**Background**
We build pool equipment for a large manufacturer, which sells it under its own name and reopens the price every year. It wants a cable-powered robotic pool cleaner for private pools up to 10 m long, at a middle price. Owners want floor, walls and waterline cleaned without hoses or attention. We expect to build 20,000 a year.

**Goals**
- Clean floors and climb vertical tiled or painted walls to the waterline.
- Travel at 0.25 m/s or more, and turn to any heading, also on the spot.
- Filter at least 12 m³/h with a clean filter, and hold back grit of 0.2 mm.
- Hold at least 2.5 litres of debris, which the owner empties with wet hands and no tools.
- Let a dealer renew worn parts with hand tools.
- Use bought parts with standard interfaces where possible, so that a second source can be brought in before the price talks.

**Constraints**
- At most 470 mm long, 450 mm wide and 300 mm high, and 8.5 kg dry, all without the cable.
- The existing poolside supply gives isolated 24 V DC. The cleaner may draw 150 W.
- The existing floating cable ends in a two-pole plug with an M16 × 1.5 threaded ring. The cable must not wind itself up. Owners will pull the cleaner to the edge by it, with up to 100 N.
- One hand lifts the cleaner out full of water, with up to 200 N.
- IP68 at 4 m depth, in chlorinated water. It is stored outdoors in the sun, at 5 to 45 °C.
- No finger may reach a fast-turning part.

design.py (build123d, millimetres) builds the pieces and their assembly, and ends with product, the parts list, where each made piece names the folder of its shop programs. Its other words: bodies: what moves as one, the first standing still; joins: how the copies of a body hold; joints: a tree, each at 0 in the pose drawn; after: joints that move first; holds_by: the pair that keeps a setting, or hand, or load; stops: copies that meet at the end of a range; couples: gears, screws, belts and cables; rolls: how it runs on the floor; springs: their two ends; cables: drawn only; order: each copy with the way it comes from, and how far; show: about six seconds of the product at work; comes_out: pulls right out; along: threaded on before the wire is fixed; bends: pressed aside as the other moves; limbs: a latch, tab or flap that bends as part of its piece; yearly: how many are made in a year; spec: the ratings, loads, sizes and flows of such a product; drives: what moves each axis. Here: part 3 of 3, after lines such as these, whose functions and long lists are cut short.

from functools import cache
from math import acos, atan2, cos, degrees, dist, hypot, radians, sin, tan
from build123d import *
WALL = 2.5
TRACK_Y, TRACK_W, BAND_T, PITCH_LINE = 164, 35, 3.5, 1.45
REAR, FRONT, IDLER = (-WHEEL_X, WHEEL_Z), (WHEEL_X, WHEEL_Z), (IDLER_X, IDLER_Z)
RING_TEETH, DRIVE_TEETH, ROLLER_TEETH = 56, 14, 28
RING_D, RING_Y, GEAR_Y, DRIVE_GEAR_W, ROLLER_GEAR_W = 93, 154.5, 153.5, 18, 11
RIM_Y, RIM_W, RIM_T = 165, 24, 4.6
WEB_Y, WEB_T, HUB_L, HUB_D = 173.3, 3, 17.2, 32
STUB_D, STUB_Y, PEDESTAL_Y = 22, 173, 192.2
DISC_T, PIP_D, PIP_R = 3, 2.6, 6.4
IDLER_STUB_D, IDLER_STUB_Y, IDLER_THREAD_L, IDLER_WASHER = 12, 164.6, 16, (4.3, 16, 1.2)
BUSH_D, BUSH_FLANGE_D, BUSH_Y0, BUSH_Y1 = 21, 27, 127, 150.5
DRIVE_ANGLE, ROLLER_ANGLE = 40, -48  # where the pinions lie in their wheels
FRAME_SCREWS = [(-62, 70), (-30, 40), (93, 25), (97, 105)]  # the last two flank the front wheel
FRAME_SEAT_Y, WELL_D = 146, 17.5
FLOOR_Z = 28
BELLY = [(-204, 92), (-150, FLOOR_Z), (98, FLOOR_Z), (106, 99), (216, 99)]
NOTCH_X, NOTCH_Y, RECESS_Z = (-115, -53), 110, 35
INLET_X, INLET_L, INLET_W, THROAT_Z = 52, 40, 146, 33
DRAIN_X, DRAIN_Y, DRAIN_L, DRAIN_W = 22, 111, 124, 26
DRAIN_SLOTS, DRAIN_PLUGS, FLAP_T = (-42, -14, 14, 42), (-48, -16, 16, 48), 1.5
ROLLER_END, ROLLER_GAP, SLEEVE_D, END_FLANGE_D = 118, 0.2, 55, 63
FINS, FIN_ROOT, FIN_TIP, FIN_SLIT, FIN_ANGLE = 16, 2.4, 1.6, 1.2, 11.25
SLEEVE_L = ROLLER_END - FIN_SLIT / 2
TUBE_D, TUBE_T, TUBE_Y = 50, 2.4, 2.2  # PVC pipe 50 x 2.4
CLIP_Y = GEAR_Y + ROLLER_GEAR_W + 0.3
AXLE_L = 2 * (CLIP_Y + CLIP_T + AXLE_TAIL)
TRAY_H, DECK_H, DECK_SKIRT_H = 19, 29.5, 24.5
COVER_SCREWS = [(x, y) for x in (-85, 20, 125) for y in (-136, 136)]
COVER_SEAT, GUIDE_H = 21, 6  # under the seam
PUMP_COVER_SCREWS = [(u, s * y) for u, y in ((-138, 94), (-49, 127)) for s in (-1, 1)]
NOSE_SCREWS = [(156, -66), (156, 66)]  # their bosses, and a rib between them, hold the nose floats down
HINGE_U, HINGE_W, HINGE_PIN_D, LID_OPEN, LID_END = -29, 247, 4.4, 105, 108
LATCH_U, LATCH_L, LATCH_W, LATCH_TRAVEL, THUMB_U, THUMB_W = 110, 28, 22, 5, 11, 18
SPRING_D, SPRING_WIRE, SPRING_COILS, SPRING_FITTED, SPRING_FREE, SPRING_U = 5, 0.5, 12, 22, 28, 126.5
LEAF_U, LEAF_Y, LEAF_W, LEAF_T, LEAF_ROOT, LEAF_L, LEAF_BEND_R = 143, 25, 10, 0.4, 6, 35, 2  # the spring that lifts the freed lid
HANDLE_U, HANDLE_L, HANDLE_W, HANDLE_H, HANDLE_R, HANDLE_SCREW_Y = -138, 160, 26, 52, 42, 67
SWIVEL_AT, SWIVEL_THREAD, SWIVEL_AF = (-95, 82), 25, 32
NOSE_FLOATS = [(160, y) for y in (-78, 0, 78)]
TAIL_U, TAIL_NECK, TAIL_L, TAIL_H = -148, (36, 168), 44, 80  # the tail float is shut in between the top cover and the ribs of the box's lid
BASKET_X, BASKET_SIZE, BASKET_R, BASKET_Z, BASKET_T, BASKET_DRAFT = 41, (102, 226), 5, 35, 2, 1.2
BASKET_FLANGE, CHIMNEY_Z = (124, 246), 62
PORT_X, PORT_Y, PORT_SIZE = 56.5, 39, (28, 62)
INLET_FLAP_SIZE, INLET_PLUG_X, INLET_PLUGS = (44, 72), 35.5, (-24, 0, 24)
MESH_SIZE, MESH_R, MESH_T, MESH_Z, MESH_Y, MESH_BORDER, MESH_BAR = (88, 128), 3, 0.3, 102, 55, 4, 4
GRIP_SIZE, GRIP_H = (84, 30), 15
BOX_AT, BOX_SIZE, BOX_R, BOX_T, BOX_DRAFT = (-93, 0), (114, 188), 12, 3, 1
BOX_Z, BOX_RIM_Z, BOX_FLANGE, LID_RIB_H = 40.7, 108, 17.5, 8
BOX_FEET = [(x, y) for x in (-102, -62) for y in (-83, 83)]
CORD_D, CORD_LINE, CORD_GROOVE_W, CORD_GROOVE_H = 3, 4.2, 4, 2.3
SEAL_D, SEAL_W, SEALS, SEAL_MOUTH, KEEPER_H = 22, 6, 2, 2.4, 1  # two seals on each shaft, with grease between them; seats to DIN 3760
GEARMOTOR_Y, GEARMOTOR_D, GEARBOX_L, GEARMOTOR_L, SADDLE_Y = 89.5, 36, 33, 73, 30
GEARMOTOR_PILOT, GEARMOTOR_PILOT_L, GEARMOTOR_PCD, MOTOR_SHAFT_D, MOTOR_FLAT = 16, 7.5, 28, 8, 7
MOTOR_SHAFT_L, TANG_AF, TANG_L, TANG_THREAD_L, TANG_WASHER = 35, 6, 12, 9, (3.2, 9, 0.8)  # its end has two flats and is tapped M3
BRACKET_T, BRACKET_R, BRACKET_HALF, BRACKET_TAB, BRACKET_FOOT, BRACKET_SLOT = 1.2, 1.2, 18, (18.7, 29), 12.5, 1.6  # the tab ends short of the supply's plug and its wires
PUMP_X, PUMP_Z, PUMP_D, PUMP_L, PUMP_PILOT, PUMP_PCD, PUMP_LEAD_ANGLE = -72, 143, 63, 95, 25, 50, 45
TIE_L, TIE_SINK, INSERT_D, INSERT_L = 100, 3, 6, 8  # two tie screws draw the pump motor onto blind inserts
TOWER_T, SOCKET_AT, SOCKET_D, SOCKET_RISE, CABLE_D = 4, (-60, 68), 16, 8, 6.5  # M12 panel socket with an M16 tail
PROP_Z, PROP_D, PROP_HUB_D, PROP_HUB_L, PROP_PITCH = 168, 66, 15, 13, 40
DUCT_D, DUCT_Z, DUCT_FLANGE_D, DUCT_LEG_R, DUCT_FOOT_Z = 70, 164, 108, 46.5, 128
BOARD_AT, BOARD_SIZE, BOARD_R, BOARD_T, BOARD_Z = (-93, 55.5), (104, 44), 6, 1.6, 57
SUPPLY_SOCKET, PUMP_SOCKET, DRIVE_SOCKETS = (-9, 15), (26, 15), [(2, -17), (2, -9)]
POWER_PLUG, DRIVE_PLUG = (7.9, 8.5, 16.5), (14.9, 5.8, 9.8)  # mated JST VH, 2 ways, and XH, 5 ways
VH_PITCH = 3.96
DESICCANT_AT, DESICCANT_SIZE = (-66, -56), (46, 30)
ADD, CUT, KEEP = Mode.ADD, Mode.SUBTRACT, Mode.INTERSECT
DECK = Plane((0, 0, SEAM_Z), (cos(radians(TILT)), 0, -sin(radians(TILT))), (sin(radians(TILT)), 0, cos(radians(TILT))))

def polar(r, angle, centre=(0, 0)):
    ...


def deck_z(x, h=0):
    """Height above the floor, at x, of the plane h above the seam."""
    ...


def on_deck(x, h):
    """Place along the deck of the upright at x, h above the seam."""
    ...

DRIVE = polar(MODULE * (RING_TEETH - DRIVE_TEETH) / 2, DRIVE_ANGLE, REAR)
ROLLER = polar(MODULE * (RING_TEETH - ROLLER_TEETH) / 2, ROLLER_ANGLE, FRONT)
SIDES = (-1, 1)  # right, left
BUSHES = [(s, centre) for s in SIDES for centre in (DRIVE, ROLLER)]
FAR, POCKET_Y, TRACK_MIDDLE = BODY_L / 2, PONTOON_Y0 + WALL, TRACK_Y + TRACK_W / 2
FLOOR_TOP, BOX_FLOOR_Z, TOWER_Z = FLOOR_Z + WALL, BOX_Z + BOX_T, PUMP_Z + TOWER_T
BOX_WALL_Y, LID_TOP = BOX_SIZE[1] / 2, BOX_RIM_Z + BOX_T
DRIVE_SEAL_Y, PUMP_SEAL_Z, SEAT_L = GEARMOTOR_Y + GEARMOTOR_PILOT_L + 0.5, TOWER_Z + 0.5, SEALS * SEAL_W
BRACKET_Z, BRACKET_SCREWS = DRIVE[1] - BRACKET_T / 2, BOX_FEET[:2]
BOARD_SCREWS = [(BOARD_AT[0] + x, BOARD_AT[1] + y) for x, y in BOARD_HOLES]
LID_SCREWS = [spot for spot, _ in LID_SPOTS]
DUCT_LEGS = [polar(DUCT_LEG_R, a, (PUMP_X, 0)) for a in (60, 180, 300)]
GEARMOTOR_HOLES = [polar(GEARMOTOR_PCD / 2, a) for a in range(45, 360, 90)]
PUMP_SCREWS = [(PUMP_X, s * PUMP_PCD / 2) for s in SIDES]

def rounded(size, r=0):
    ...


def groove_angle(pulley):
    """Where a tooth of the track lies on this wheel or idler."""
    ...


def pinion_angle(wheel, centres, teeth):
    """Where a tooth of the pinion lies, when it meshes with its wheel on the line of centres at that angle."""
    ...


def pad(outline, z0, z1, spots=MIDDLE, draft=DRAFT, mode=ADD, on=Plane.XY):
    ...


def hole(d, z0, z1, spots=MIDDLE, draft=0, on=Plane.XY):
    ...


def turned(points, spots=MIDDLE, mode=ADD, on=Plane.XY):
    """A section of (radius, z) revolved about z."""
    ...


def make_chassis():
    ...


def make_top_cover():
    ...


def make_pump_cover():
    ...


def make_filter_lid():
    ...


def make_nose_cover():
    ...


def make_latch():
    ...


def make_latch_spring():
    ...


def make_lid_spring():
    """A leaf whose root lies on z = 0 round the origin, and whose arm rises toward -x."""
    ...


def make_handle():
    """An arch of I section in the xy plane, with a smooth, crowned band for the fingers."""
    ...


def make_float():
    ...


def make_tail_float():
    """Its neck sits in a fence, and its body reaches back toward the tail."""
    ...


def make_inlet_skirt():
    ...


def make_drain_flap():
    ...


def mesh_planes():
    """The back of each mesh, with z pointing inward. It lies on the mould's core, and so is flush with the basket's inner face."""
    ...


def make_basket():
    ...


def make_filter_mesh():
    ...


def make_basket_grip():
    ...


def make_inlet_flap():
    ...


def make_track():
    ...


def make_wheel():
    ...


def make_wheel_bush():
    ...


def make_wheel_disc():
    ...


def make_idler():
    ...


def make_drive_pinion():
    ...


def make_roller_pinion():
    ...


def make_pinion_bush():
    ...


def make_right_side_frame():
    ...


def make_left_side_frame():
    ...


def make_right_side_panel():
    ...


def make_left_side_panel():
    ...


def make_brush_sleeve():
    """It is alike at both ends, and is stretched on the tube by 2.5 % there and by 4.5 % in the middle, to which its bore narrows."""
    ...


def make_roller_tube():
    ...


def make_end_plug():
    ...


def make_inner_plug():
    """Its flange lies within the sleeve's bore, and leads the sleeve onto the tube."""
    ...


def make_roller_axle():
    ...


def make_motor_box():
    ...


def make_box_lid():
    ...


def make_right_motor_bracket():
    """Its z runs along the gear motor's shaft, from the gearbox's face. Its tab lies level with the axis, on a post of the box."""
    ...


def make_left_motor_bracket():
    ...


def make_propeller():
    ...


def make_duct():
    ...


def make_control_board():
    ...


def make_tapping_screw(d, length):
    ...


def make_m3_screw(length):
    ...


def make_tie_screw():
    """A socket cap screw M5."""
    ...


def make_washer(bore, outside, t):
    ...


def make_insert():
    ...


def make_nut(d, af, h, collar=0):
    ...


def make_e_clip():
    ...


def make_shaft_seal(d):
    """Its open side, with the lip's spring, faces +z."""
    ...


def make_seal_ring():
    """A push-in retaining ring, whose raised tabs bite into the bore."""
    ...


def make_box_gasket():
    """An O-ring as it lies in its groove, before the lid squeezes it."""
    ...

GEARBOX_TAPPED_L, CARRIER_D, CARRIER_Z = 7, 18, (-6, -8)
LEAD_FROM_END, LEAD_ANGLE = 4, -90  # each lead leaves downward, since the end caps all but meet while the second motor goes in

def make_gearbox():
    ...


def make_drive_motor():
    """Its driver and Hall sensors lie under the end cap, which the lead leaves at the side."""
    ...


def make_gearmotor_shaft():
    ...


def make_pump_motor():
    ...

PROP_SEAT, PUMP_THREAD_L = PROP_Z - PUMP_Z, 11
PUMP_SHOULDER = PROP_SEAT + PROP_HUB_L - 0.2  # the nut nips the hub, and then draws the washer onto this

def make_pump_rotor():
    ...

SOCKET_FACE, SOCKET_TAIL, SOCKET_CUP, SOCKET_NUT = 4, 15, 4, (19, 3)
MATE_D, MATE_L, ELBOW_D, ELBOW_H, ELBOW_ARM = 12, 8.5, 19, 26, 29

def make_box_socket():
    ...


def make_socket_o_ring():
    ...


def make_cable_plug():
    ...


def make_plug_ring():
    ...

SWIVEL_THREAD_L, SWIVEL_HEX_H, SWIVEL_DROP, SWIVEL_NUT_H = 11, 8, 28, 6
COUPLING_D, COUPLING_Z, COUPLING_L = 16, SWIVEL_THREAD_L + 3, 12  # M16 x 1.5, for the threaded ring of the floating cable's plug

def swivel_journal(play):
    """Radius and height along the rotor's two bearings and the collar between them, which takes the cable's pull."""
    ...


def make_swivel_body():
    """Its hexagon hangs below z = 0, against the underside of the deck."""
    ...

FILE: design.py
def make_swivel_rotor():
    """It carries the slip rings, and the keyed socket into which the floating cable's plug is screwed onto its O-ring."""
    r, top = COUPLING_D / 2, COUPLING_Z + COUPLING_L
    with BuildPart() as rotor:
        turned([*swivel_journal(0), (r + 3, SWIVEL_THREAD_L + 0.1), (r + 3, top), (r + 0.6, top), (r, top - 0.6), (r, COUPLING_Z), (5.5, COUPLING_Z), (5.5, top - 2), (0, top - 2)])
        hole(2.5, top, COUPLING_Z + 2, [(-2.8, 0), (2.8, 0)])
        pad(rounded((2, 2.4)), top, COUPLING_Z + 2, [(0, 5.5)], 0, CUT)  # keyway
    return rotor.part


def make_connector(size):
    """A keyed header with its plug latched in."""
    length, width, height = size
    with BuildPart() as connector:
        pad(rounded((length, width)), 0, 0.6 * height, draft=0)
        pad(rounded((length - 1.2, width - 1.6)), 0.6 * height, height, draft=0)
        pad(rounded((0.5 * length, 1.2)), 0.5 * height, 0.9 * height, [(0, width / 2 - 0.6)], 0)
    return connector.part


def make_desiccant():
    with BuildPart() as bag:
        pad(rounded(DESICCANT_SIZE, 4), 0, 12, draft=0)
        fillet(bag.edges().group_by(Axis.Z)[-1], 3.5)
    return bag.part


# Assembly

WHEELS = [(s, centre) for s in SIDES for centre in (REAR, FRONT)]
DRIVE_TURN = pinion_angle(REAR, DRIVE_ANGLE, DRIVE_TEETH)
ROLLER_TURN = min((pinion_angle(FRONT, ROLLER_ANGLE, ROLLER_TEETH) + k * 360 / ROLLER_TEETH for k in range(ROLLER_TEETH)), key=lambda a: abs(a % (360 / FINS) - FIN_ANGLE))
BOARD_TOP, SPRING_H = BOARD_Z + BOARD_T, TRAY_H + SPRING_D / 2 + 0.2


def outward(s, centre, y, angle=0):
    """A place on an axis across the robot, y from the middle on side s, with z pointing outward."""
    return Plane((centre[0], s * y, centre[1]), (cos(radians(angle)), 0, sin(radians(angle))), (0, s, 0)).location


def inward(s, centre, y, angle=0):
    return outward(s, centre, y, angle) * Rot(180, 0, 0)


def deck(u, y, h):
    return DECK.location * Pos(u, y, h)


def on_board(spot, h=0):
    return BOARD_AT[0] + spot[0], BOARD_AT[1] + spot[1], BOARD_TOP + h


GEARMOTORS, PUMP, FLIP = [outward(s, DRIVE, GEARMOTOR_Y) for s in SIDES], Pos(PUMP_X, 0, PUMP_Z), Rot(180, 0, 0)
SOCKET, SWIVEL = Pos(*SOCKET_AT, LID_TOP + SOCKET_RISE), deck(*SWIVEL_AT, TRAY_H - WALL)
CABLE_PLUG = SOCKET * Pos(0, 0, SOCKET_FACE - MATE_L) * Rot(0, 0, 90)
SEAL_SEATS = [*[outward(s, DRIVE, DRIVE_SEAL_Y) for s in SIDES], Pos(PUMP_X, 0, PUMP_SEAL_Z)]

if __name__ == "__main__":
    screw, small = make_tapping_screw(4.2, 16), make_tapping_screw(2.9, 13)
    assembly = Compound(children=[
        Pos(0, 0, 0) * make_chassis(),  # Chassis-1
        Pos(0, 0, 0) * make_inlet_skirt(),  # Inlet skirt-1
        *[Pos(DRAIN_X, s * DRAIN_Y, FLOOR_Z) * Rot(0, 0, 90 - s * 90) * make_drain_flap() for s in SIDES],  # Drain flap
        *[Pos(x, y, BELLY[-1][1] + WALL) * make_float() for x, y in NOSE_FLOATS],  # Float
        deck(TAIL_U, 0, TRAY_H - WALL) * FLIP * make_tail_float(),  # Tail float-1
        deck(0, 0, 0) * make_top_cover(),  # Top cover-1
        *[Pos(x, y, deck_z(x, -COVER_SEAT) + WALL) * screw for x, y in COVER_SCREWS],  # Cover screw
        deck(0, 0, 0) * make_pump_cover(),  # Pump cover-1
        deck(0, 0, 0) * make_filter_lid(),  # Filter lid-1
        deck(0, 0, 0) * make_nose_cover(),  # Nose cover-1
        *[deck(u, y, TRAY_H + WALL) * screw for u, y in PUMP_COVER_SCREWS + NOSE_SCREWS],  # Deck screw
        deck(HANDLE_U, 0, DECK_H) * Plane.YZ.location * make_handle(),  # Handle-1
        *[deck(HANDLE_U, s * HANDLE_SCREW_Y, DECK_H - WALL) * FLIP * screw for s in SIDES],  # Handle screw
        deck(LATCH_U, 0, 0) * make_latch(),  # Latch-1
        deck(SPRING_U, 0, SPRING_H) * Rot(0, 90, 0) * make_latch_spring(),  # Latch spring-1
        deck(LEAF_U, LEAF_Y, TRAY_H) * make_lid_spring(),  # Lid spring-1
        deck(LEAF_U, LEAF_Y, TRAY_H + LEAF_T) * screw,  # Deck screw
        SWIVEL * make_swivel_body(),  # Swivel body-1
        SWIVEL * make_swivel_rotor(),  # Swivel rotor-1
        SWIVEL * Pos(0, 0, WALL) * make_nut(SWIVEL_THREAD, SWIVEL_AF, SWIVEL_NUT_H),  # Swivel nut-1
        Pos(0, 0, 0) * make_basket(),  # Filter basket-1
        *[plane.location * make_filter_mesh() for plane in mesh_planes()],  # Filter mesh
        deck(on_deck(BASKET_X, GRIP_H), 0, GRIP_H) * make_basket_grip(),  # Basket grip-1
        *[Pos(INLET_X, s * PORT_Y, CHIMNEY_Z) * make_inlet_flap() for s in SIDES],  # Inlet flap
        Plane.XZ.location * make_right_side_frame(),  # Right side frame-1
        Plane.XZ.location * make_left_side_frame(),  # Left side frame-1
        *[outward(s, spot, FRAME_SEAT_Y + WALL) * screw for s in SIDES for spot in (*FRAME_SCREWS, REAR)],  # Frame screw
        Plane.XZ.location * make_right_side_panel(),  # Right side panel-1
        Plane.XZ.location * make_left_side_panel(),  # Left side panel-1
        *[Plane.XZ.offset(y).location * make_track() for y in (TRACK_Y, -TRACK_Y - TRACK_W)],  # Track
        *[outward(s, centre, WEB_Y, groove_angle(centre)) * make_wheel() for s, centre in WHEELS],  # Wheel
        *[outward(s, centre, STUB_Y) * make_wheel_bush() for s, centre in WHEELS],  # Wheel bush
        *[outward(s, FRONT, STUB_Y) * make_wheel_disc() for s in SIDES],  # Wheel disc
        *[inward(s, FRONT, STUB_Y - DISC_T) * screw for s in SIDES],  # Wheel screw
        *[outward(s, IDLER, RIM_Y, groove_angle(IDLER)) * make_idler() for s in SIDES],  # Idler
        *[inward(s, IDLER, IDLER_STUB_Y) * make_washer(*IDLER_WASHER) for s in SIDES],  # Idler washer
        *[inward(s, IDLER, IDLER_STUB_Y - IDLER_WASHER[2]) * screw for s in SIDES],  # Idler screw
        *[outward(s, centre, BUSH_Y1, 90) * make_pinion_bush() for s, centre in BUSHES],  # Pinion bush
        *[outward(s, DRIVE, GEAR_Y, DRIVE_TURN) * make_drive_pinion() for s in SIDES],  # Drive pinion
        *[motor * Pos(0, 0, MOTOR_SHAFT_L) * make_washer(*TANG_WASHER) for motor in GEARMOTORS],  # Pinion washer
        *[motor * Pos(0, 0, MOTOR_SHAFT_L + TANG_WASHER[2]) * make_m3_screw(8) for motor in GEARMOTORS],  # Pinion screw, thread lock
        *[outward(s, ROLLER, GEAR_Y, ROLLER_TURN) * make_roller_pinion() for s in SIDES],  # Roller pinion
        *[outward(s, ROLLER, ROLLER_END, ROLLER_TURN) * make_end_plug() for s in SIDES],  # End plug
        *[outward(s, ROLLER, TUBE_Y, ROLLER_TURN) * make_roller_tube() for s in SIDES],  # Roller tube
        *[inward(s, ROLLER, TUBE_Y, ROLLER_TURN) * make_inner_plug() for s in SIDES],  # Inner plug
        *[outward(s, ROLLER, ROLLER_END - SLEEVE_L / 2, ROLLER_TURN) * make_brush_sleeve() for s in SIDES],  # Brush sleeve
        outward(1, ROLLER, 0) * make_roller_axle(),  # Roller axle-1
        *[outward(s, ROLLER, CLIP_Y + 0.05, -90) * make_e_clip() for s in SIDES],  # Axle clip
        Pos(0, 0, 0) * make_motor_box(),  # Motor box-1
        *[Pos(x, y, RECESS_Z - 1) * FLIP * screw for x, y in BOX_FEET],  # Box screw
        *[seat * Pos(0, 0, k * SEAL_W) * make_shaft_seal(MOTOR_SHAFT_D) for seat in SEAL_SEATS for k in range(SEALS)],  # Shaft seal
        *[seat * Pos(0, 0, SEAT_L) * make_seal_ring() for seat in SEAL_SEATS],  # Seal retaining ring
        *[motor * make_gearbox() for motor in GEARMOTORS],  # Drive gearbox
        *[outward(s, DRIVE, GEARMOTOR_Y, LEAD_ANGLE) * make_drive_motor() for s in SIDES],  # Drive motor
        *[outward(s, DRIVE, GEARMOTOR_Y, DRIVE_TURN) * make_gearmotor_shaft() for s in SIDES],  # Gearbox shaft
        GEARMOTORS[0] * make_right_motor_bracket(),  # Right motor bracket-1
        GEARMOTORS[1] * make_left_motor_bracket(),  # Left motor bracket-1
        *[motor * Pos(x, y, BRACKET_T) * make_m3_screw(6) for motor in GEARMOTORS for x, y in GEARMOTOR_HOLES],  # Gearbox screw, thread lock
        *[Pos(x, y, BRACKET_Z + BRACKET_T) * screw for x, y in BRACKET_SCREWS],  # Bracket screw
        Pos(*BOARD_AT, BOARD_Z) * make_control_board(),  # Control board-1
        *[Pos(x, y, BOARD_TOP) * small for x, y in BOARD_SCREWS],  # Board screw
        Pos(on_board(SUPPLY_SOCKET)) * make_connector(POWER_PLUG),  # Supply connector-1
        Pos(on_board(PUMP_SOCKET)) * make_connector(POWER_PLUG),  # Pump connector-1
        *[Pos(on_board(spot)) * make_connector(DRIVE_PLUG) for spot in DRIVE_SOCKETS],  # Drive connector
        Pos(*DESICCANT_AT, BOX_FLOOR_Z) * make_desiccant(),  # Desiccant bag-1
        Pos(0, 0, BOX_RIM_Z - CORD_GROOVE_H + CORD_D / 2) * make_box_gasket(),  # Box O-ring-1
        Pos(0, 0, 0) * make_box_lid(),  # Box lid-1
        *[Pos(x, y, LID_TOP) * screw for x, y in LID_SCREWS],  # Lid screw
        SOCKET * make_box_socket(),  # Supply socket-1
        SOCKET * make_socket_o_ring(),  # Supply socket O-ring-1
        SOCKET * Pos(0, 0, -BOX_T) * FLIP * make_nut(SOCKET_D, *SOCKET_NUT),  # Supply socket nut-1
        CABLE_PLUG * make_cable_plug(),  # Supply plug-1
        CABLE_PLUG * make_plug_ring(),  # Supply plug ring-1
        PUMP * make_pump_motor(),  # Pump motor-1
        PUMP * make_pump_rotor(),  # Pump rotor-1
        *[Pos(x, y, PUMP_Z) * FLIP * make_insert() for x, y in PUMP_SCREWS],  # Pump insert
        *[Pos(x, y, PUMP_Z - PUMP_L + TIE_SINK) * FLIP * make_tie_screw() for x, y in PUMP_SCREWS],  # Pump screw, thread lock
        Pos(PUMP_X, 0, PROP_Z) * make_propeller(),  # Propeller-1
        Pos(PUMP_X, 0, PROP_Z + PROP_HUB_L) * make_washer(6.4, 12, 1.6),  # Propeller washer-1
        Pos(PUMP_X, 0, PROP_Z + PROP_HUB_L + 1.6) * make_nut(6, 10, 5.2, 1.8),  # Propeller nut-1
        Pos(0, 0, 0) * make_duct(),  # Duct-1
        *[Pos(x, y, DUCT_FOOT_Z + WALL) * screw for x, y in DUCT_LEGS],  # Duct screw
    ])


# Product


def copies(piece, *numbers):
    return [f"{piece}-{n}" for n in numbers]


def every(piece, count):
    return copies(piece, *range(1, count + 1))


def made(folder, material, finish, **more):
    return {"folder": folder, "material": material, "finish": finish, **more}


def bought(name, material="stainless steel 316", finish="stainless steel", **more):
    return {"bought": name, "material": material, "finish": finish, **more}


def thread(male, d, pitch, start, end):
    return {"male": male, "d": d, "pitch": pitch, "from": list(start), "to": list(end)}


def put(names, way=None, travel=30, **more):
    return {"put": [names] if isinstance(names, str) else names, **({"from": list(way), "travel": travel} if way else {}), **more}


def group(name, *steps):
    return {"group": name, "steps": list(steps)}


def across(name, centre, y):
    return {"name": name, "type": "hinge", "on": "frame", "moves": name, "at": [centre[0], y, centre[1]], "axis": [0, 1, 0]}


def at(location):
    return list(location.position)


def cable(d, colour, *stations):
    return {"d": d, "finish": f"{colour} rubber", "through": [["frame", list(place), list(heading)] for place, heading in stations]}

def two_cores(d, pitch, *stations):
    """A red and a black core side by side; each station also says on which side the red one lies."""
    return [cable(d, colour, *[(Vector(*place) + Vector(*red) * (s * pitch / 2), heading) for place, heading, red in stations]) for s, colour in ((1, "red"), (-1, "black"))]


def drive_lead(s, *stations):
    """The five-core lead from the gear motor on side s to its plug on the board."""
    outlet = outward(s, DRIVE, GEARMOTOR_Y - GEARMOTOR_L + LEAD_FROM_END, LEAD_ANGLE) * Pos(GEARMOTOR_D / 2, 0)
    return cable(3.5, "grey", (at(outlet), DOWN), *stations, (on_board(DRIVE_SOCKETS[side_number(s) - 1], DRIVE_PLUG[2]), DOWN))


UP, DOWN, RIGHT, LEFT, AHEAD, BACK = [0, 0, 1], [0, 0, -1], [0, -1, 0], [0, 1, 0], [1, 0, 0], [-1, 0, 0]
OFF_DECK, UNDER_DECK, ALONG_DECK = list(DECK.z_dir), list(-DECK.z_dir), list(DECK.x_dir)
WHITE, SLATE, GREY, BLACK = "#ececec plastic", "#525c65 plastic", "#8a8a8a plastic", "#1c1e21 plastic"
GEAR_MOTOR = "brushless planetary gear motor 36 mm, 24 V, 200 rpm, 0.55 N m, 0.8 A, 27:1, built-in driver and Hall encoder, ball bearings, stainless shaft"
PUMP_MOTOR = "brushed DC motor 63 x 95 mm, 24 V, 90 W, 2800 rpm, 0.3 N m, 4.6 A, thermal cut-out, ball bearings, stainless shaft"
SOCKET_NAME = "circular connector M12 T, 4 pins, panel socket, front mount, 12 A a pin, stainless, IP68"
PLUG_NAME = "circular cable plug M12 T, 4 pins, angled, 12 A a pin, stainless ring, IP68"
SWIVEL_NAME = "cable swivel M25 with screw-locked socket, 2-pole slip ring, 30 V 12 A, 500 N pull, IP68"
ACETAL = "acetal (POM)"
HANDS = {-1: "right", 1: "left"}
WHEEL_RATIO, ROLLER_RATIO = RING_TEETH / DRIVE_TEETH, RING_TEETH / ROLLER_TEETH
BASKET_LIFT, HEADERS = 170, ["Supply connector-1", "Pump connector-1", *every("Drive connector", 2)]
PUMP_LEAD = polar(PUMP_D / 2 + 2.5, PUMP_LEAD_ANGLE, (PUMP_X, 0))


def side_number(s):
    return 1 if s < 0 else 2


def roller_copies(s):
    return [f"{piece}-{side_number(s)}" for piece in ("Roller pinion", "End plug", "Roller tube", "Inner plug", "Brush sleeve")]


def roller_steps(s):
    """The sleeve is wetted with soap and pushed on once the cement has set."""
    _, end_plug, tube, inner_plug, sleeve = roller_copies(s)
    return group(f"{HANDS[s]} roller", put(tube), put(end_plug, [0, s, 0], 20), put(inner_plug, [0, -s, 0], 20), put(sleeve, [0, -s, 0], ROLLER_END + 10))


def seal_steps(n, way):
    """The seals of shaft n go on over a fitting sleeve, and the inner one is packed with grease."""
    return [put(name, way, 50) for name in (*copies("Shaft seal", 2 * n - 1, 2 * n), f"Seal retaining ring-{n}")]


def gear_motor_steps(s):
    n, name, outside = side_number(s), f"{HANDS[s]} gear motor", [0, s, 0]
    return [
        group(name, put([f"Drive gearbox-{n}", f"Drive motor-{n}", f"Gearbox shaft-{n}"]), put(f"{HANDS[s].capitalize()} motor bracket-1", outside, 60), put(copies("Gearbox screw, thread lock", *range(4 * n - 3, 4 * n + 1)), outside, 15)),
        put(f"@{name}", path=[[0, -s * (MOTOR_SHAFT_L - 3), 0], [0, 0, 70]]),
        put(f"Bracket screw-{n}", UP, 70),
        *seal_steps(n, outside),
    ]


def pinion_steps(s):
    n, outside = side_number(s), [0, s, 0]
    return [put(copies("Pinion bush", 2 * n - 1, 2 * n), outside, 60), *[put(f"{piece}-{n}", outside, 70) for piece in ("Drive pinion", "Pinion washer", "Pinion screw, thread lock")]]


def side_steps(s):
    n, inside, outside, hand = side_number(s), [0, -s, 0], [0, s, 0], HANDS[s].capitalize()
    pair = lambda piece: copies(piece, 2 * n - 1, 2 * n)
    return [
        group(f"{HANDS[s]} side", put(f"{hand} side frame-1"), put(pair("Wheel bush"), inside), put(pair("Wheel"), inside), put(f"Wheel disc-{n}", inside, 10), put(f"Wheel screw-{n}", inside, 20),
              put(f"Idler-{n}", inside), put(f"Idler washer-{n}", inside, 10), put(f"Idler screw-{n}", inside, 20),
              put(f"Track-{n}", inside, 60)),
        put(f"@{HANDS[s]} side", outside, 70),
        put(copies("Frame screw", *range(5 * n - 4, 5 * n + 1)), outside, 80),
        put(f"{hand} side panel-1", outside, 20),
    ]


def side_couples(s):
    n, hand = side_number(s), HANDS[s]
    rear, front = copies("Wheel", 2 * n - 1, 2 * n)
    return [
        {"follows": f"{hand} drive pinion", "drive": f"{hand} rear wheel", "ratio": WHEEL_RATIO, "between": [f"Drive pinion-{n}", rear]},
        {"follows": f"{hand} front wheel", "drive": f"{hand} rear wheel", "ratio": 1, "between": [front, rear], "belt": f"Track-{n}"},
        {"follows": f"{hand} idler", "drive": f"{hand} rear wheel", "between": [f"Idler-{n}", rear], "belt": f"Track-{n}"},
        {"follows": f"{hand} roller", "drive": f"{hand} front wheel", "ratio": ROLLER_RATIO, "between": [f"Roller pinion-{n}", front]},
    ]


product = {
    "name": "Robotic pool cleaner",
    "yearly": 20000,
    "pieces": {
        "Chassis": made("chassis", "ASA", WHITE),
        "Inlet skirt": made("inlet_skirt", "TPE", GREY),
        "Drain flap": made("drain_flap", "TPE", GREY),
        "Float": made("float", "foam", "white foam"),  # rigid, closed-cell, 100 g a litre
        "Tail float": made("tail_float", "foam", "white foam"),
        "Top cover": made("top_cover", "ASA", WHITE),
        "Pump cover": made("pump_cover", "ASA", SLATE),
        "Filter lid": made("filter_lid", "ASA", SLATE),
        "Nose cover": made("nose_cover", "ASA", SLATE),
        "Handle": made("handle", "ASA", WHITE),
        "Latch": made("latch", ACETAL, GREY),
        "Latch spring": made("latch_spring", "stainless steel 304", "stainless steel"),
        "Lid spring": made("lid_spring", "stainless spring steel 301", "stainless steel", flexible=True),
        "Filter basket": made("filter_basket", "PP", WHITE),
        "Filter mesh": made("filter_mesh", "PP", "#cfd3d6 plastic"),  # woven, 150 micron; drawn as a sheet
        "Basket grip": made("basket_grip", "PP", WHITE),
        "Inlet flap": made("inlet_flap", "TPE", GREY),  # 70 Shore A, so that it bridges its port under a basket full of water
        "Right side frame": made("right_side_frame", "PP-GF30", BLACK),
        "Left side frame": made("left_side_frame", "PP-GF30", BLACK),
        "Right side panel": made("right_side_panel", "ASA", SLATE),
        "Left side panel": made("left_side_panel", "ASA", SLATE),
        "Track": made("track", "TPU", GREY),  # 85 Shore A
        "Wheel": made("wheel", ACETAL, GREY),
        "Wheel bush": made("wheel_bush", "HDPE", WHITE),
        "Wheel disc": made("wheel_disc", "HDPE", GREY),
        "Idler": made("idler", ACETAL, GREY),
        "Pinion bush": made("pinion_bush", "HDPE", WHITE),
        "Drive pinion": made("drive_pinion", ACETAL, WHITE),
        "Roller pinion": made("roller_pinion", ACETAL, WHITE),
        "End plug": made("end_plug", "PVC", BLACK),
        "Roller tube": made("roller_tube", "PVC", GREY),
        "Inner plug": made("inner_plug", "PVC", BLACK),
        "Brush sleeve": made("brush_sleeve", "TPE", GREY),
        "Roller axle": made("roller_axle", "stainless steel 316", "stainless steel"),
        "Motor box": made("motor_box", "PP-GF30", BLACK),
        "Box lid": made("box_lid", "PP-GF30", BLACK),
        "Right motor bracket": made("right_motor_bracket", "stainless steel 304", "stainless steel"),
        "Left motor bracket": made("left_motor_bracket", "stainless steel 304", "stainless steel"),
        "Control board": made("control_board", "FR4", "green"),
        "Propeller": made("propeller", "PP-GF30", BLACK),
        "Duct": made("duct", "PP-GF30", BLACK),
        **{f"{use} screw": bought("TAPPING 4.2x16") for use in ("Cover", "Deck", "Handle", "Frame", "Wheel", "Idler", "Box", "Bracket", "Lid", "Duct")},
        "Board screw": bought("TAPPING 2.9x13"),
        "Pinion screw, thread lock": bought("ISO7045 M3x8"),
        "Pinion washer": bought("large washer M3, 9 x 0.8, stainless A4", grams=0.35),
        "Gearbox screw, thread lock": bought("ISO7045 M3x6"),
        "Pump screw, thread lock": bought(f"ISO4762 M5x{TIE_L}"),
        "Pump insert": bought(f"INSERT M5x{INSERT_L}", "brass C360", "brass"),
        "Idler washer": bought("large or penny washer M4, 16 x 1.2, stainless A4", grams=1.8),
        "Propeller washer": bought("ISO7089 M6"),
        "Propeller nut": bought("ISO7040 M6"),
        "Axle clip": bought("DIN6799 7"),
        "Shaft seal": bought("rotary shaft seal 8 x 22 x 6, pressure type for 2 bar at 3000 rpm, fkm, stainless spring", "rubber FKM", "black rubber", grams=4.4),
        "Seal retaining ring": bought("push-in retaining ring for a 22 mm bore, stainless spring steel", grams=0.4, flexible=True),
        "Box O-ring": bought("O-ring 188 x 3, EPDM, 60 Shore A", "rubber EPDM", "black rubber", grams=5),
        "Drive gearbox": bought(GEAR_MOTOR, "steel and zinc", "steel", grams=152, threads=[thread(False, 3, 0.5, (x, y, 0), (x, y, -GEARBOX_TAPPED_L)) for x, y in GEARMOTOR_HOLES]),
        "Drive motor": bought(GEAR_MOTOR, "zinc steel", "grey zinc steel", grams=155),
        "Gearbox shaft": bought(GEAR_MOTOR, grams=15, threads=[thread(False, 3, 0.5, (0, 0, MOTOR_SHAFT_L), (0, 0, MOTOR_SHAFT_L - TANG_THREAD_L))]),
        "Pump motor": bought(PUMP_MOTOR, "zinc steel", "zinc steel", grams=720),
        "Pump rotor": bought(PUMP_MOTOR, grams=380, threads=[thread(True, 6, 1, (0, 0, PUMP_SHOULDER), (0, 0, PUMP_SHOULDER + PUMP_THREAD_L))]),
        "Supply socket": bought(SOCKET_NAME, grams=20, threads=[thread(True, SOCKET_D, 1.5, (0, 0, 0), (0, 0, -SOCKET_TAIL)), thread(False, MATE_D, 1, (0, 0, SOCKET_FACE), (0, 0, SOCKET_FACE - MATE_L - 0.5))]),
        "Supply socket O-ring": bought(SOCKET_NAME, "rubber EPDM", "black rubber", grams=0.1),
        "Supply socket nut": bought(SOCKET_NAME, grams=2.8, threads=[thread(False, SOCKET_D, 1.5, (0, 0, 0), (0, 0, SOCKET_NUT[1]))]),
        "Supply plug": bought(PLUG_NAME, "pa6", BLACK, grams=9.3),
        "Supply plug ring": bought(PLUG_NAME, grams=12.5, threads=[thread(True, MATE_D, 1, (0, 0, 0), (0, 0, MATE_L))]),
        "Swivel body": bought(SWIVEL_NAME, ACETAL, BLACK, grams=28, threads=[thread(True, SWIVEL_THREAD, 1.5, (0, 0, 0), (0, 0, SWIVEL_THREAD_L))]),
        "Swivel rotor": bought(SWIVEL_NAME, ACETAL, BLACK, grams=22, threads=[thread(False, COUPLING_D, 1.5, (0, 0, COUPLING_Z + COUPLING_L), (0, 0, COUPLING_Z))]),
        "Swivel nut": bought("locknut M25 x 1.5, nylon", "pa6", BLACK, grams=3, threads=[thread(False, SWIVEL_THREAD, 1.5, (0, 0, 0), (0, 0, SWIVEL_NUT_H))]),
        "Supply connector": bought("JST VH header and keyed plug, 2 ways, 10 A", "pa6", "white plastic", grams=2),
        "Pump connector": bought("JST VH header and keyed plug, 2 ways, 10 A", "pa6", "white plastic", grams=2),
        "Drive connector": bought("JST XH header and keyed plug, 5 ways, 3 A", "pa6", "white plastic", grams=1.5),
        "Desiccant bag": bought("silica gel bag 10 g", "fabric", "beige fabric", grams=11),
    },
    "bodies": {
        "frame": ["Chassis-1"],
        **{f"{HANDS[s]} drive pinion": [f"{piece}-{side_number(s)}" for piece in ("Drive pinion", "Pinion washer", "Pinion screw, thread lock", "Gearbox shaft")] for s in SIDES},
        "right rear wheel": ["Wheel-1"], "right front wheel": ["Wheel-2"], "right idler": ["Idler-1"],
        "left rear wheel": ["Wheel-3"], "left front wheel": ["Wheel-4"], "left idler": ["Idler-2"],
        "right roller": [*roller_copies(-1), "Roller axle-1", "Axle clip-1", "Axle clip-2"],  # the axle floats in both rollers, and is counted with this one
        "left roller": roller_copies(1),
        "propeller": ["Propeller-1", "Propeller washer-1", "Propeller nut-1", "Pump rotor-1"],
        "lid": ["Filter lid-1"], "latch": ["Latch-1"], "swivel": ["Swivel rotor-1"],
        "basket": ["Filter basket-1", "Basket grip-1", *every("Filter mesh", 6), *every("Inlet flap", 2)],
    },
    "joins": [
        *[[soft, "Chassis-1", "snap"] for soft in ("Inlet skirt-1", *every("Drain flap", 2))],
        *[[flap, "Filter basket-1", "snap"] for flap in every("Inlet flap", 2)],
        *[[block, "Chassis-1", "press"] for block in every("Float", 3)], ["Tail float-1", "Top cover-1", "press"],
        *[[mesh, "Filter basket-1", "overmould"] for mesh in every("Filter mesh", 6)], ["Basket grip-1", "Filter basket-1", "weld"],
        *[[f"{hand} side panel-1", f"{hand} side frame-1", "snap"] for hand in ("Right", "Left")],
        *[[f"{plug}-{n}", f"Roller tube-{n}", "glue"] for plug in ("End plug", "Inner plug") for n in (1, 2)],
        *[[f"Brush sleeve-{n}", f"Roller tube-{n}", "press"] for n in (1, 2)],
        *[[f"Shaft seal-{n}", "Motor box-1" if n <= 4 else "Box lid-1", "press"] for n in range(1, 7)],
        *[[insert, "Box lid-1", "press"] for insert in every("Pump insert", 2)],
        ["Desiccant bag-1", "Motor box-1", "press"],  # the soft bag is only tucked between the teeth of its fence
        *[[f"Seal retaining ring-{n}", "Motor box-1" if n <= 2 else "Box lid-1", "press"] for n in (1, 2, 3)],
        *[[header, "Control board-1", "solder"] for header in HEADERS],
    ],
    "joints": [
        *[across(f"{HANDS[s]} {name}", centre, s * TRACK_MIDDLE) for s in SIDES for name, centre in (("rear wheel", REAR), ("front wheel", FRONT), ("idler", IDLER))],
        *[across(f"{HANDS[s]} drive pinion", DRIVE, s * BUSH_Y1) for s in SIDES],
        *[across(f"{HANDS[s]} roller", ROLLER, s * BUSH_Y1) for s in SIDES],
        {"name": "propeller", "type": "hinge", "on": "frame", "moves": "propeller", "at": [PUMP_X, 0, PUMP_Z], "axis": DOWN},
        {"name": "latch", "type": "slide", "on": "frame", "moves": "latch", "at": at(deck(SPRING_U, 0, SPRING_H)), "axis": ALONG_DECK, "range": [0, LATCH_TRAVEL]},
        {"name": "lid", "type": "hinge", "on": "frame", "moves": "lid", "at": at(deck(HINGE_U, 0, DECK_SKIRT_H)), "axis": RIGHT, "range": [0, LID_OPEN], "after": {"latch": LATCH_TRAVEL}, "holds_by": ["Latch-1", "Filter lid-1"]},
        {"name": "basket", "type": "slide", "on": "frame", "moves": "basket", "at": [BASKET_X, 0, MESH_Z], "axis": UP, "range": [0, BASKET_LIFT], "comes_out": True, "holds_by": "hand", "after": {"latch": LATCH_TRAVEL, "lid": LID_OPEN}},
        {"name": "swivel", "type": "hinge", "on": "frame", "moves": "swivel", "at": at(SWIVEL), "axis": OFF_DECK},
    ],
    "stops": [
        {"joint": "latch", "at": 0, "between": ["Latch-1", "Nose cover-1"]}, {"joint": "latch", "at": LATCH_TRAVEL, "between": ["Latch-1", "Nose cover-1"]},
        {"joint": "lid", "at": 0, "between": ["Filter lid-1", "Filter basket-1"]}, {"joint": "lid", "at": LID_OPEN, "between": ["Filter lid-1", "Pump cover-1"]},
        {"joint": "basket", "at": 0, "between": ["Filter basket-1", "Top cover-1"]},
    ],
    "springs": [{"copy": "Latch spring-1", "from": ["latch", at(deck(SPRING_U, 0, SPRING_H))], "to": ["frame", at(deck(SPRING_U + SPRING_FITTED, 0, SPRING_H))]}],
    "bends": [["Lid spring-1", "Filter lid-1"]],
    # Each gear motor turns the rear wheel of its side, whose track turns the front wheel, and that its roller. Run against each other, they turn the robot on the spot.
    "couples": [couple for s in SIDES for couple in side_couples(s)],
    "drives": [
        *[{"joint": f"{HANDS[s]} rear wheel", "by": [f"Drive motor-{side_number(s)}", f"Gearbox shaft-{side_number(s)}"], "rated": 2, "peak": 3.6, "speed": 300, "brake": False} for s in SIDES],
        {"joint": "propeller", "by": ["Pump motor-1", "Pump rotor-1"], "rated": 0.3, "peak": 0.3, "speed": 16800, "brake": False},
    ],
    "rolls": {"along": [1, 0, 0], "wheels": [[f"{HANDS[s]} {end} wheel", f"Wheel-{2 * side_number(s) - 1 + k}"] for s in SIDES for k, end in enumerate(("rear", "front"))]},
    "limbs": [
        {"name": f"{HANDS[s]} inlet flap", "of": f"Inlet flap-{side_number(s)}", "box": [[-12, -INLET_FLAP_SIZE[1], -0.1], [INLET_FLAP_SIZE[0], INLET_FLAP_SIZE[1], FLAP_T + 0.1]], "at": [INLET_X - 12, s * PORT_Y, CHIMNEY_Z + FLAP_T], "axis": RIGHT, "range": [0, 60]}
        for s in SIDES
    ] + [
        {"name": f"{HANDS[s]} drain flap", "of": f"Drain flap-{side_number(s)}", "box": [[-DRAIN_L, -4, -FLAP_T - 0.1], [DRAIN_L, DRAIN_W, 0.1]], "at": [DRAIN_X, s * (DRAIN_Y - 4), FLOOR_Z - FLAP_T], "axis": [-s, 0, 0], "range": [0, 60]}
        for s in SIDES
    ],
    # Rails: 24 V, 6.3 A, isolated, from the poolside supply, whose button is the only stop, and which cuts out at 7.5 A or on a short. It comes in by the swivel, a lead of
    # 4 x 0.75 mm2, the M12 plug (two pins a pole), a pair of 1.25 mm2 and J1, behind an 8 A fuse. Every plug on the way is keyed against reversal, and each lead has the slack to be plugged with its cover held aside.
    # 5 V 0.1 A from U1 for the gate driver; 3.3 V 0.05 A from U2 for controller and gyroscope.
    # Pump motor, capped by the controller at its rated 4.6 A: MOSFET Q1 with shunt and freewheel diode, by J2 and a pair of 1 mm2. It starts softly before the tracks do, and has a thermal cut-out.
    # Gear motors, 0.8 A each, limited to 1.5 A by their own drivers: J3 (right) and J4 (left), by 5 x 0.33 mm2 for supply, speed, direction and the Hall encoder's pulses. No brakes or fans.
    # A second shunt, behind the fuse, measures the total current; above 6.2 A the controller slows the gear motors, or stops them.
    "cables": [
        cable(CABLE_D, "blue", (at(CABLE_PLUG * Pos(ELBOW_ARM, 0, ELBOW_H)), LEFT), ([-85, 122, 143], BACK), ([-118, 122, 146], BACK), ([-138, 102, 147], RIGHT), ([-118, 82, 148], AHEAD), (at(SWIVEL * Pos(0, 0, -SWIVEL_DROP)), OFF_DECK)),
        *two_cores(2.2, VH_PITCH, (at(SOCKET * Pos(0, 0, -SOCKET_TAIL - SOCKET_CUP)), DOWN, RIGHT), ([-51, 68, 86], AHEAD, RIGHT), ([-42, 59, 86], RIGHT, BACK), ([-54, 47, 92], BACK, LEFT),
                   ([-84, 60, 97], [-1, 0.5, 0], [0.5, 1, 0]), (on_board(SUPPLY_SOCKET, POWER_PLUG[2]), DOWN, AHEAD)),
        *two_cores(2.1, VH_PITCH, (on_board(PUMP_SOCKET, POWER_PLUG[2]), UP, BACK), ([-63, 56, 84], RIGHT, BACK), ([*PUMP_LEAD, 72], DOWN, [-0.7, 0.7, 0]), ([*PUMP_LEAD, PUMP_Z - PUMP_L + 13], DOWN, [-0.7, 0.7, 0])),
        drive_lead(-1, ([-114.5, -1, 48], [0.55, 1, 0]), ([-103.5, 19, 68], UP), ([-97.2, 28.8, 80], [0.64, 1, 0])),
        drive_lead(1, ([-114.4, 23.8, 53.4], [1, 0.3, 0]), ([-103.5, 27, 66.5], UP), ([-97.2, 36.8, 80], [0.64, 1, 0])),
    ],
    "order": [
        put("Chassis-1"),
        put(["Inlet skirt-1", *every("Drain flap", 2)], DOWN),
        put(every("Float", 3), UP, 100),
        group(
            "motor unit",
            put("Motor box-1"),
            group("board", put("Control board-1"), put(HEADERS, UP, 10)),
            put("@board", UP, 70),
            put(every("Board screw", 4), UP, 70),
            *gear_motor_steps(-1), *gear_motor_steps(1),
            put("Desiccant bag-1", UP, 80),
            put("Box O-ring-1", UP, 10),
            group("box lid", put("Box lid-1"), put(every("Pump insert", 2), DOWN, 50), put(["Pump motor-1", "Pump rotor-1"], DOWN, 100), put(every("Pump screw, thread lock", 2), DOWN, 110), *seal_steps(3, UP),
                  put(["Supply socket-1", "Supply socket O-ring-1"], UP), put("Supply socket nut-1", DOWN, 20)),
            put("@box lid", UP, 80),
            put(every("Lid screw", len(LID_SCREWS)), UP, 20),
            put("Propeller-1", UP), put("Propeller washer-1", UP, 15), put("Propeller nut-1", UP, 15),
            put("Duct-1", UP, 80),
            put(every("Duct screw", 3), UP, 80),
        ),
        put("@motor unit", UP, 170),
        put(every("Box screw", 4), DOWN),
        *pinion_steps(-1), *pinion_steps(1),
        group("rollers", roller_steps(-1), put("@right roller"), roller_steps(1), put("@left roller", LEFT, 20)),
        put("@rollers", DOWN, 100),
        put("Roller pinion-1", RIGHT, 70), put("Roller pinion-2", LEFT, 70),
        put("Roller axle-1", RIGHT, AXLE_L + 10),
        put(every("Axle clip", 2), UP, 20),
        *side_steps(-1), *side_steps(1),
        group("top", put("Top cover-1"), put(["Swivel body-1", "Swivel rotor-1"], UNDER_DECK, 60), put("Swivel nut-1", OFF_DECK), put("Tail float-1", UNDER_DECK, 50)),
        put(["Supply plug-1", "Supply plug ring-1"], UP, 90),  # it hangs on the swivel's lead, and is screwed tight in the open, while the top is held aside
        put("@top", UP, 130),
        put(every("Cover screw", len(COVER_SCREWS)), UP, 70),
        group("basket", put(every("Filter mesh", 6)), put("Filter basket-1", DOWN, BASKET_LIFT),  # it is moulded round its meshes
              put(every("Inlet flap", 2), UP, 160), put("Basket grip-1", OFF_DECK)),
        put("@basket", UP, 180),
        put("Lid spring-1", OFF_DECK), put("Deck screw-7", OFF_DECK),
        put("Filter lid-1", OFF_DECK),
        group("pump cover", put("Pump cover-1"), put("Handle-1", OFF_DECK), put(every("Handle screw", 2), UNDER_DECK)),
        put("@pump cover", OFF_DECK, 60),
        put(every("Deck screw", 4), OFF_DECK),
        put("Latch spring-1", OFF_DECK), put("Latch-1", OFF_DECK),
        put("Nose cover-1", OFF_DECK),
        put(copies("Deck screw", 5, 6), OFF_DECK),
    ],
    "show": [
        {"move": {"propeller": 1080, "right inlet flap": 50, "left inlet flap": 50}, "seconds": 0.6},
        {"move": {"roll": 450, "propeller": 4320, "swivel": 90}, "seconds": 2, "steady": True},
        {"move": {"roll": 200, "propeller": 7200, "swivel": 180}, "seconds": 1.2, "steady": True},
        {"move": {"latch": LATCH_TRAVEL, "right inlet flap": 0, "left inlet flap": 0}, "seconds": 0.4},
        {"move": {"lid": LID_OPEN}, "seconds": 0.6},
        {"move": {"basket": BASKET_LIFT}, "seconds": 0.6},
        {"move": {"basket": 0}, "seconds": 0.5},
        {"move": {"lid": 0}, "seconds": 0.5},
        {"move": {"latch": 0}, "seconds": 0.3},
    ],
    "spec": {
        "size": [420, 408, None],
        "grams": 7500,
        "volts": 24, "watts": 150, "ip": 68, "depth_m": 4, "use": "outdoor, wet", "celsius": [5, 45], "ambient": 45,
        # lifted full of water, it hangs nose down from its handle; and it is drawn to the pool's edge by its cable
        "loads": [{"on": "Handle-1", "newtons": 200, "way": [-0.53, 0, 0.85]}, {"on": "Swivel rotor-1", "newtons": 100, "way": [-1, 0, 0], "at": at(SWIVEL * Pos(0, 0, COUPLING_Z + COUPLING_L))}],
        "mates": [["Swivel rotor-1", "M16x1.5"]],
        "flows": [{"of": "water", "bar": 0.05, "in": [INLET_X, PORT_Y, FLOOR_Z + 4], "out": [PUMP_X + 22, 0, DUCT_Z + 22], "open": {"right inlet flap": 60, "left inlet flap": 60}}],
    },
}
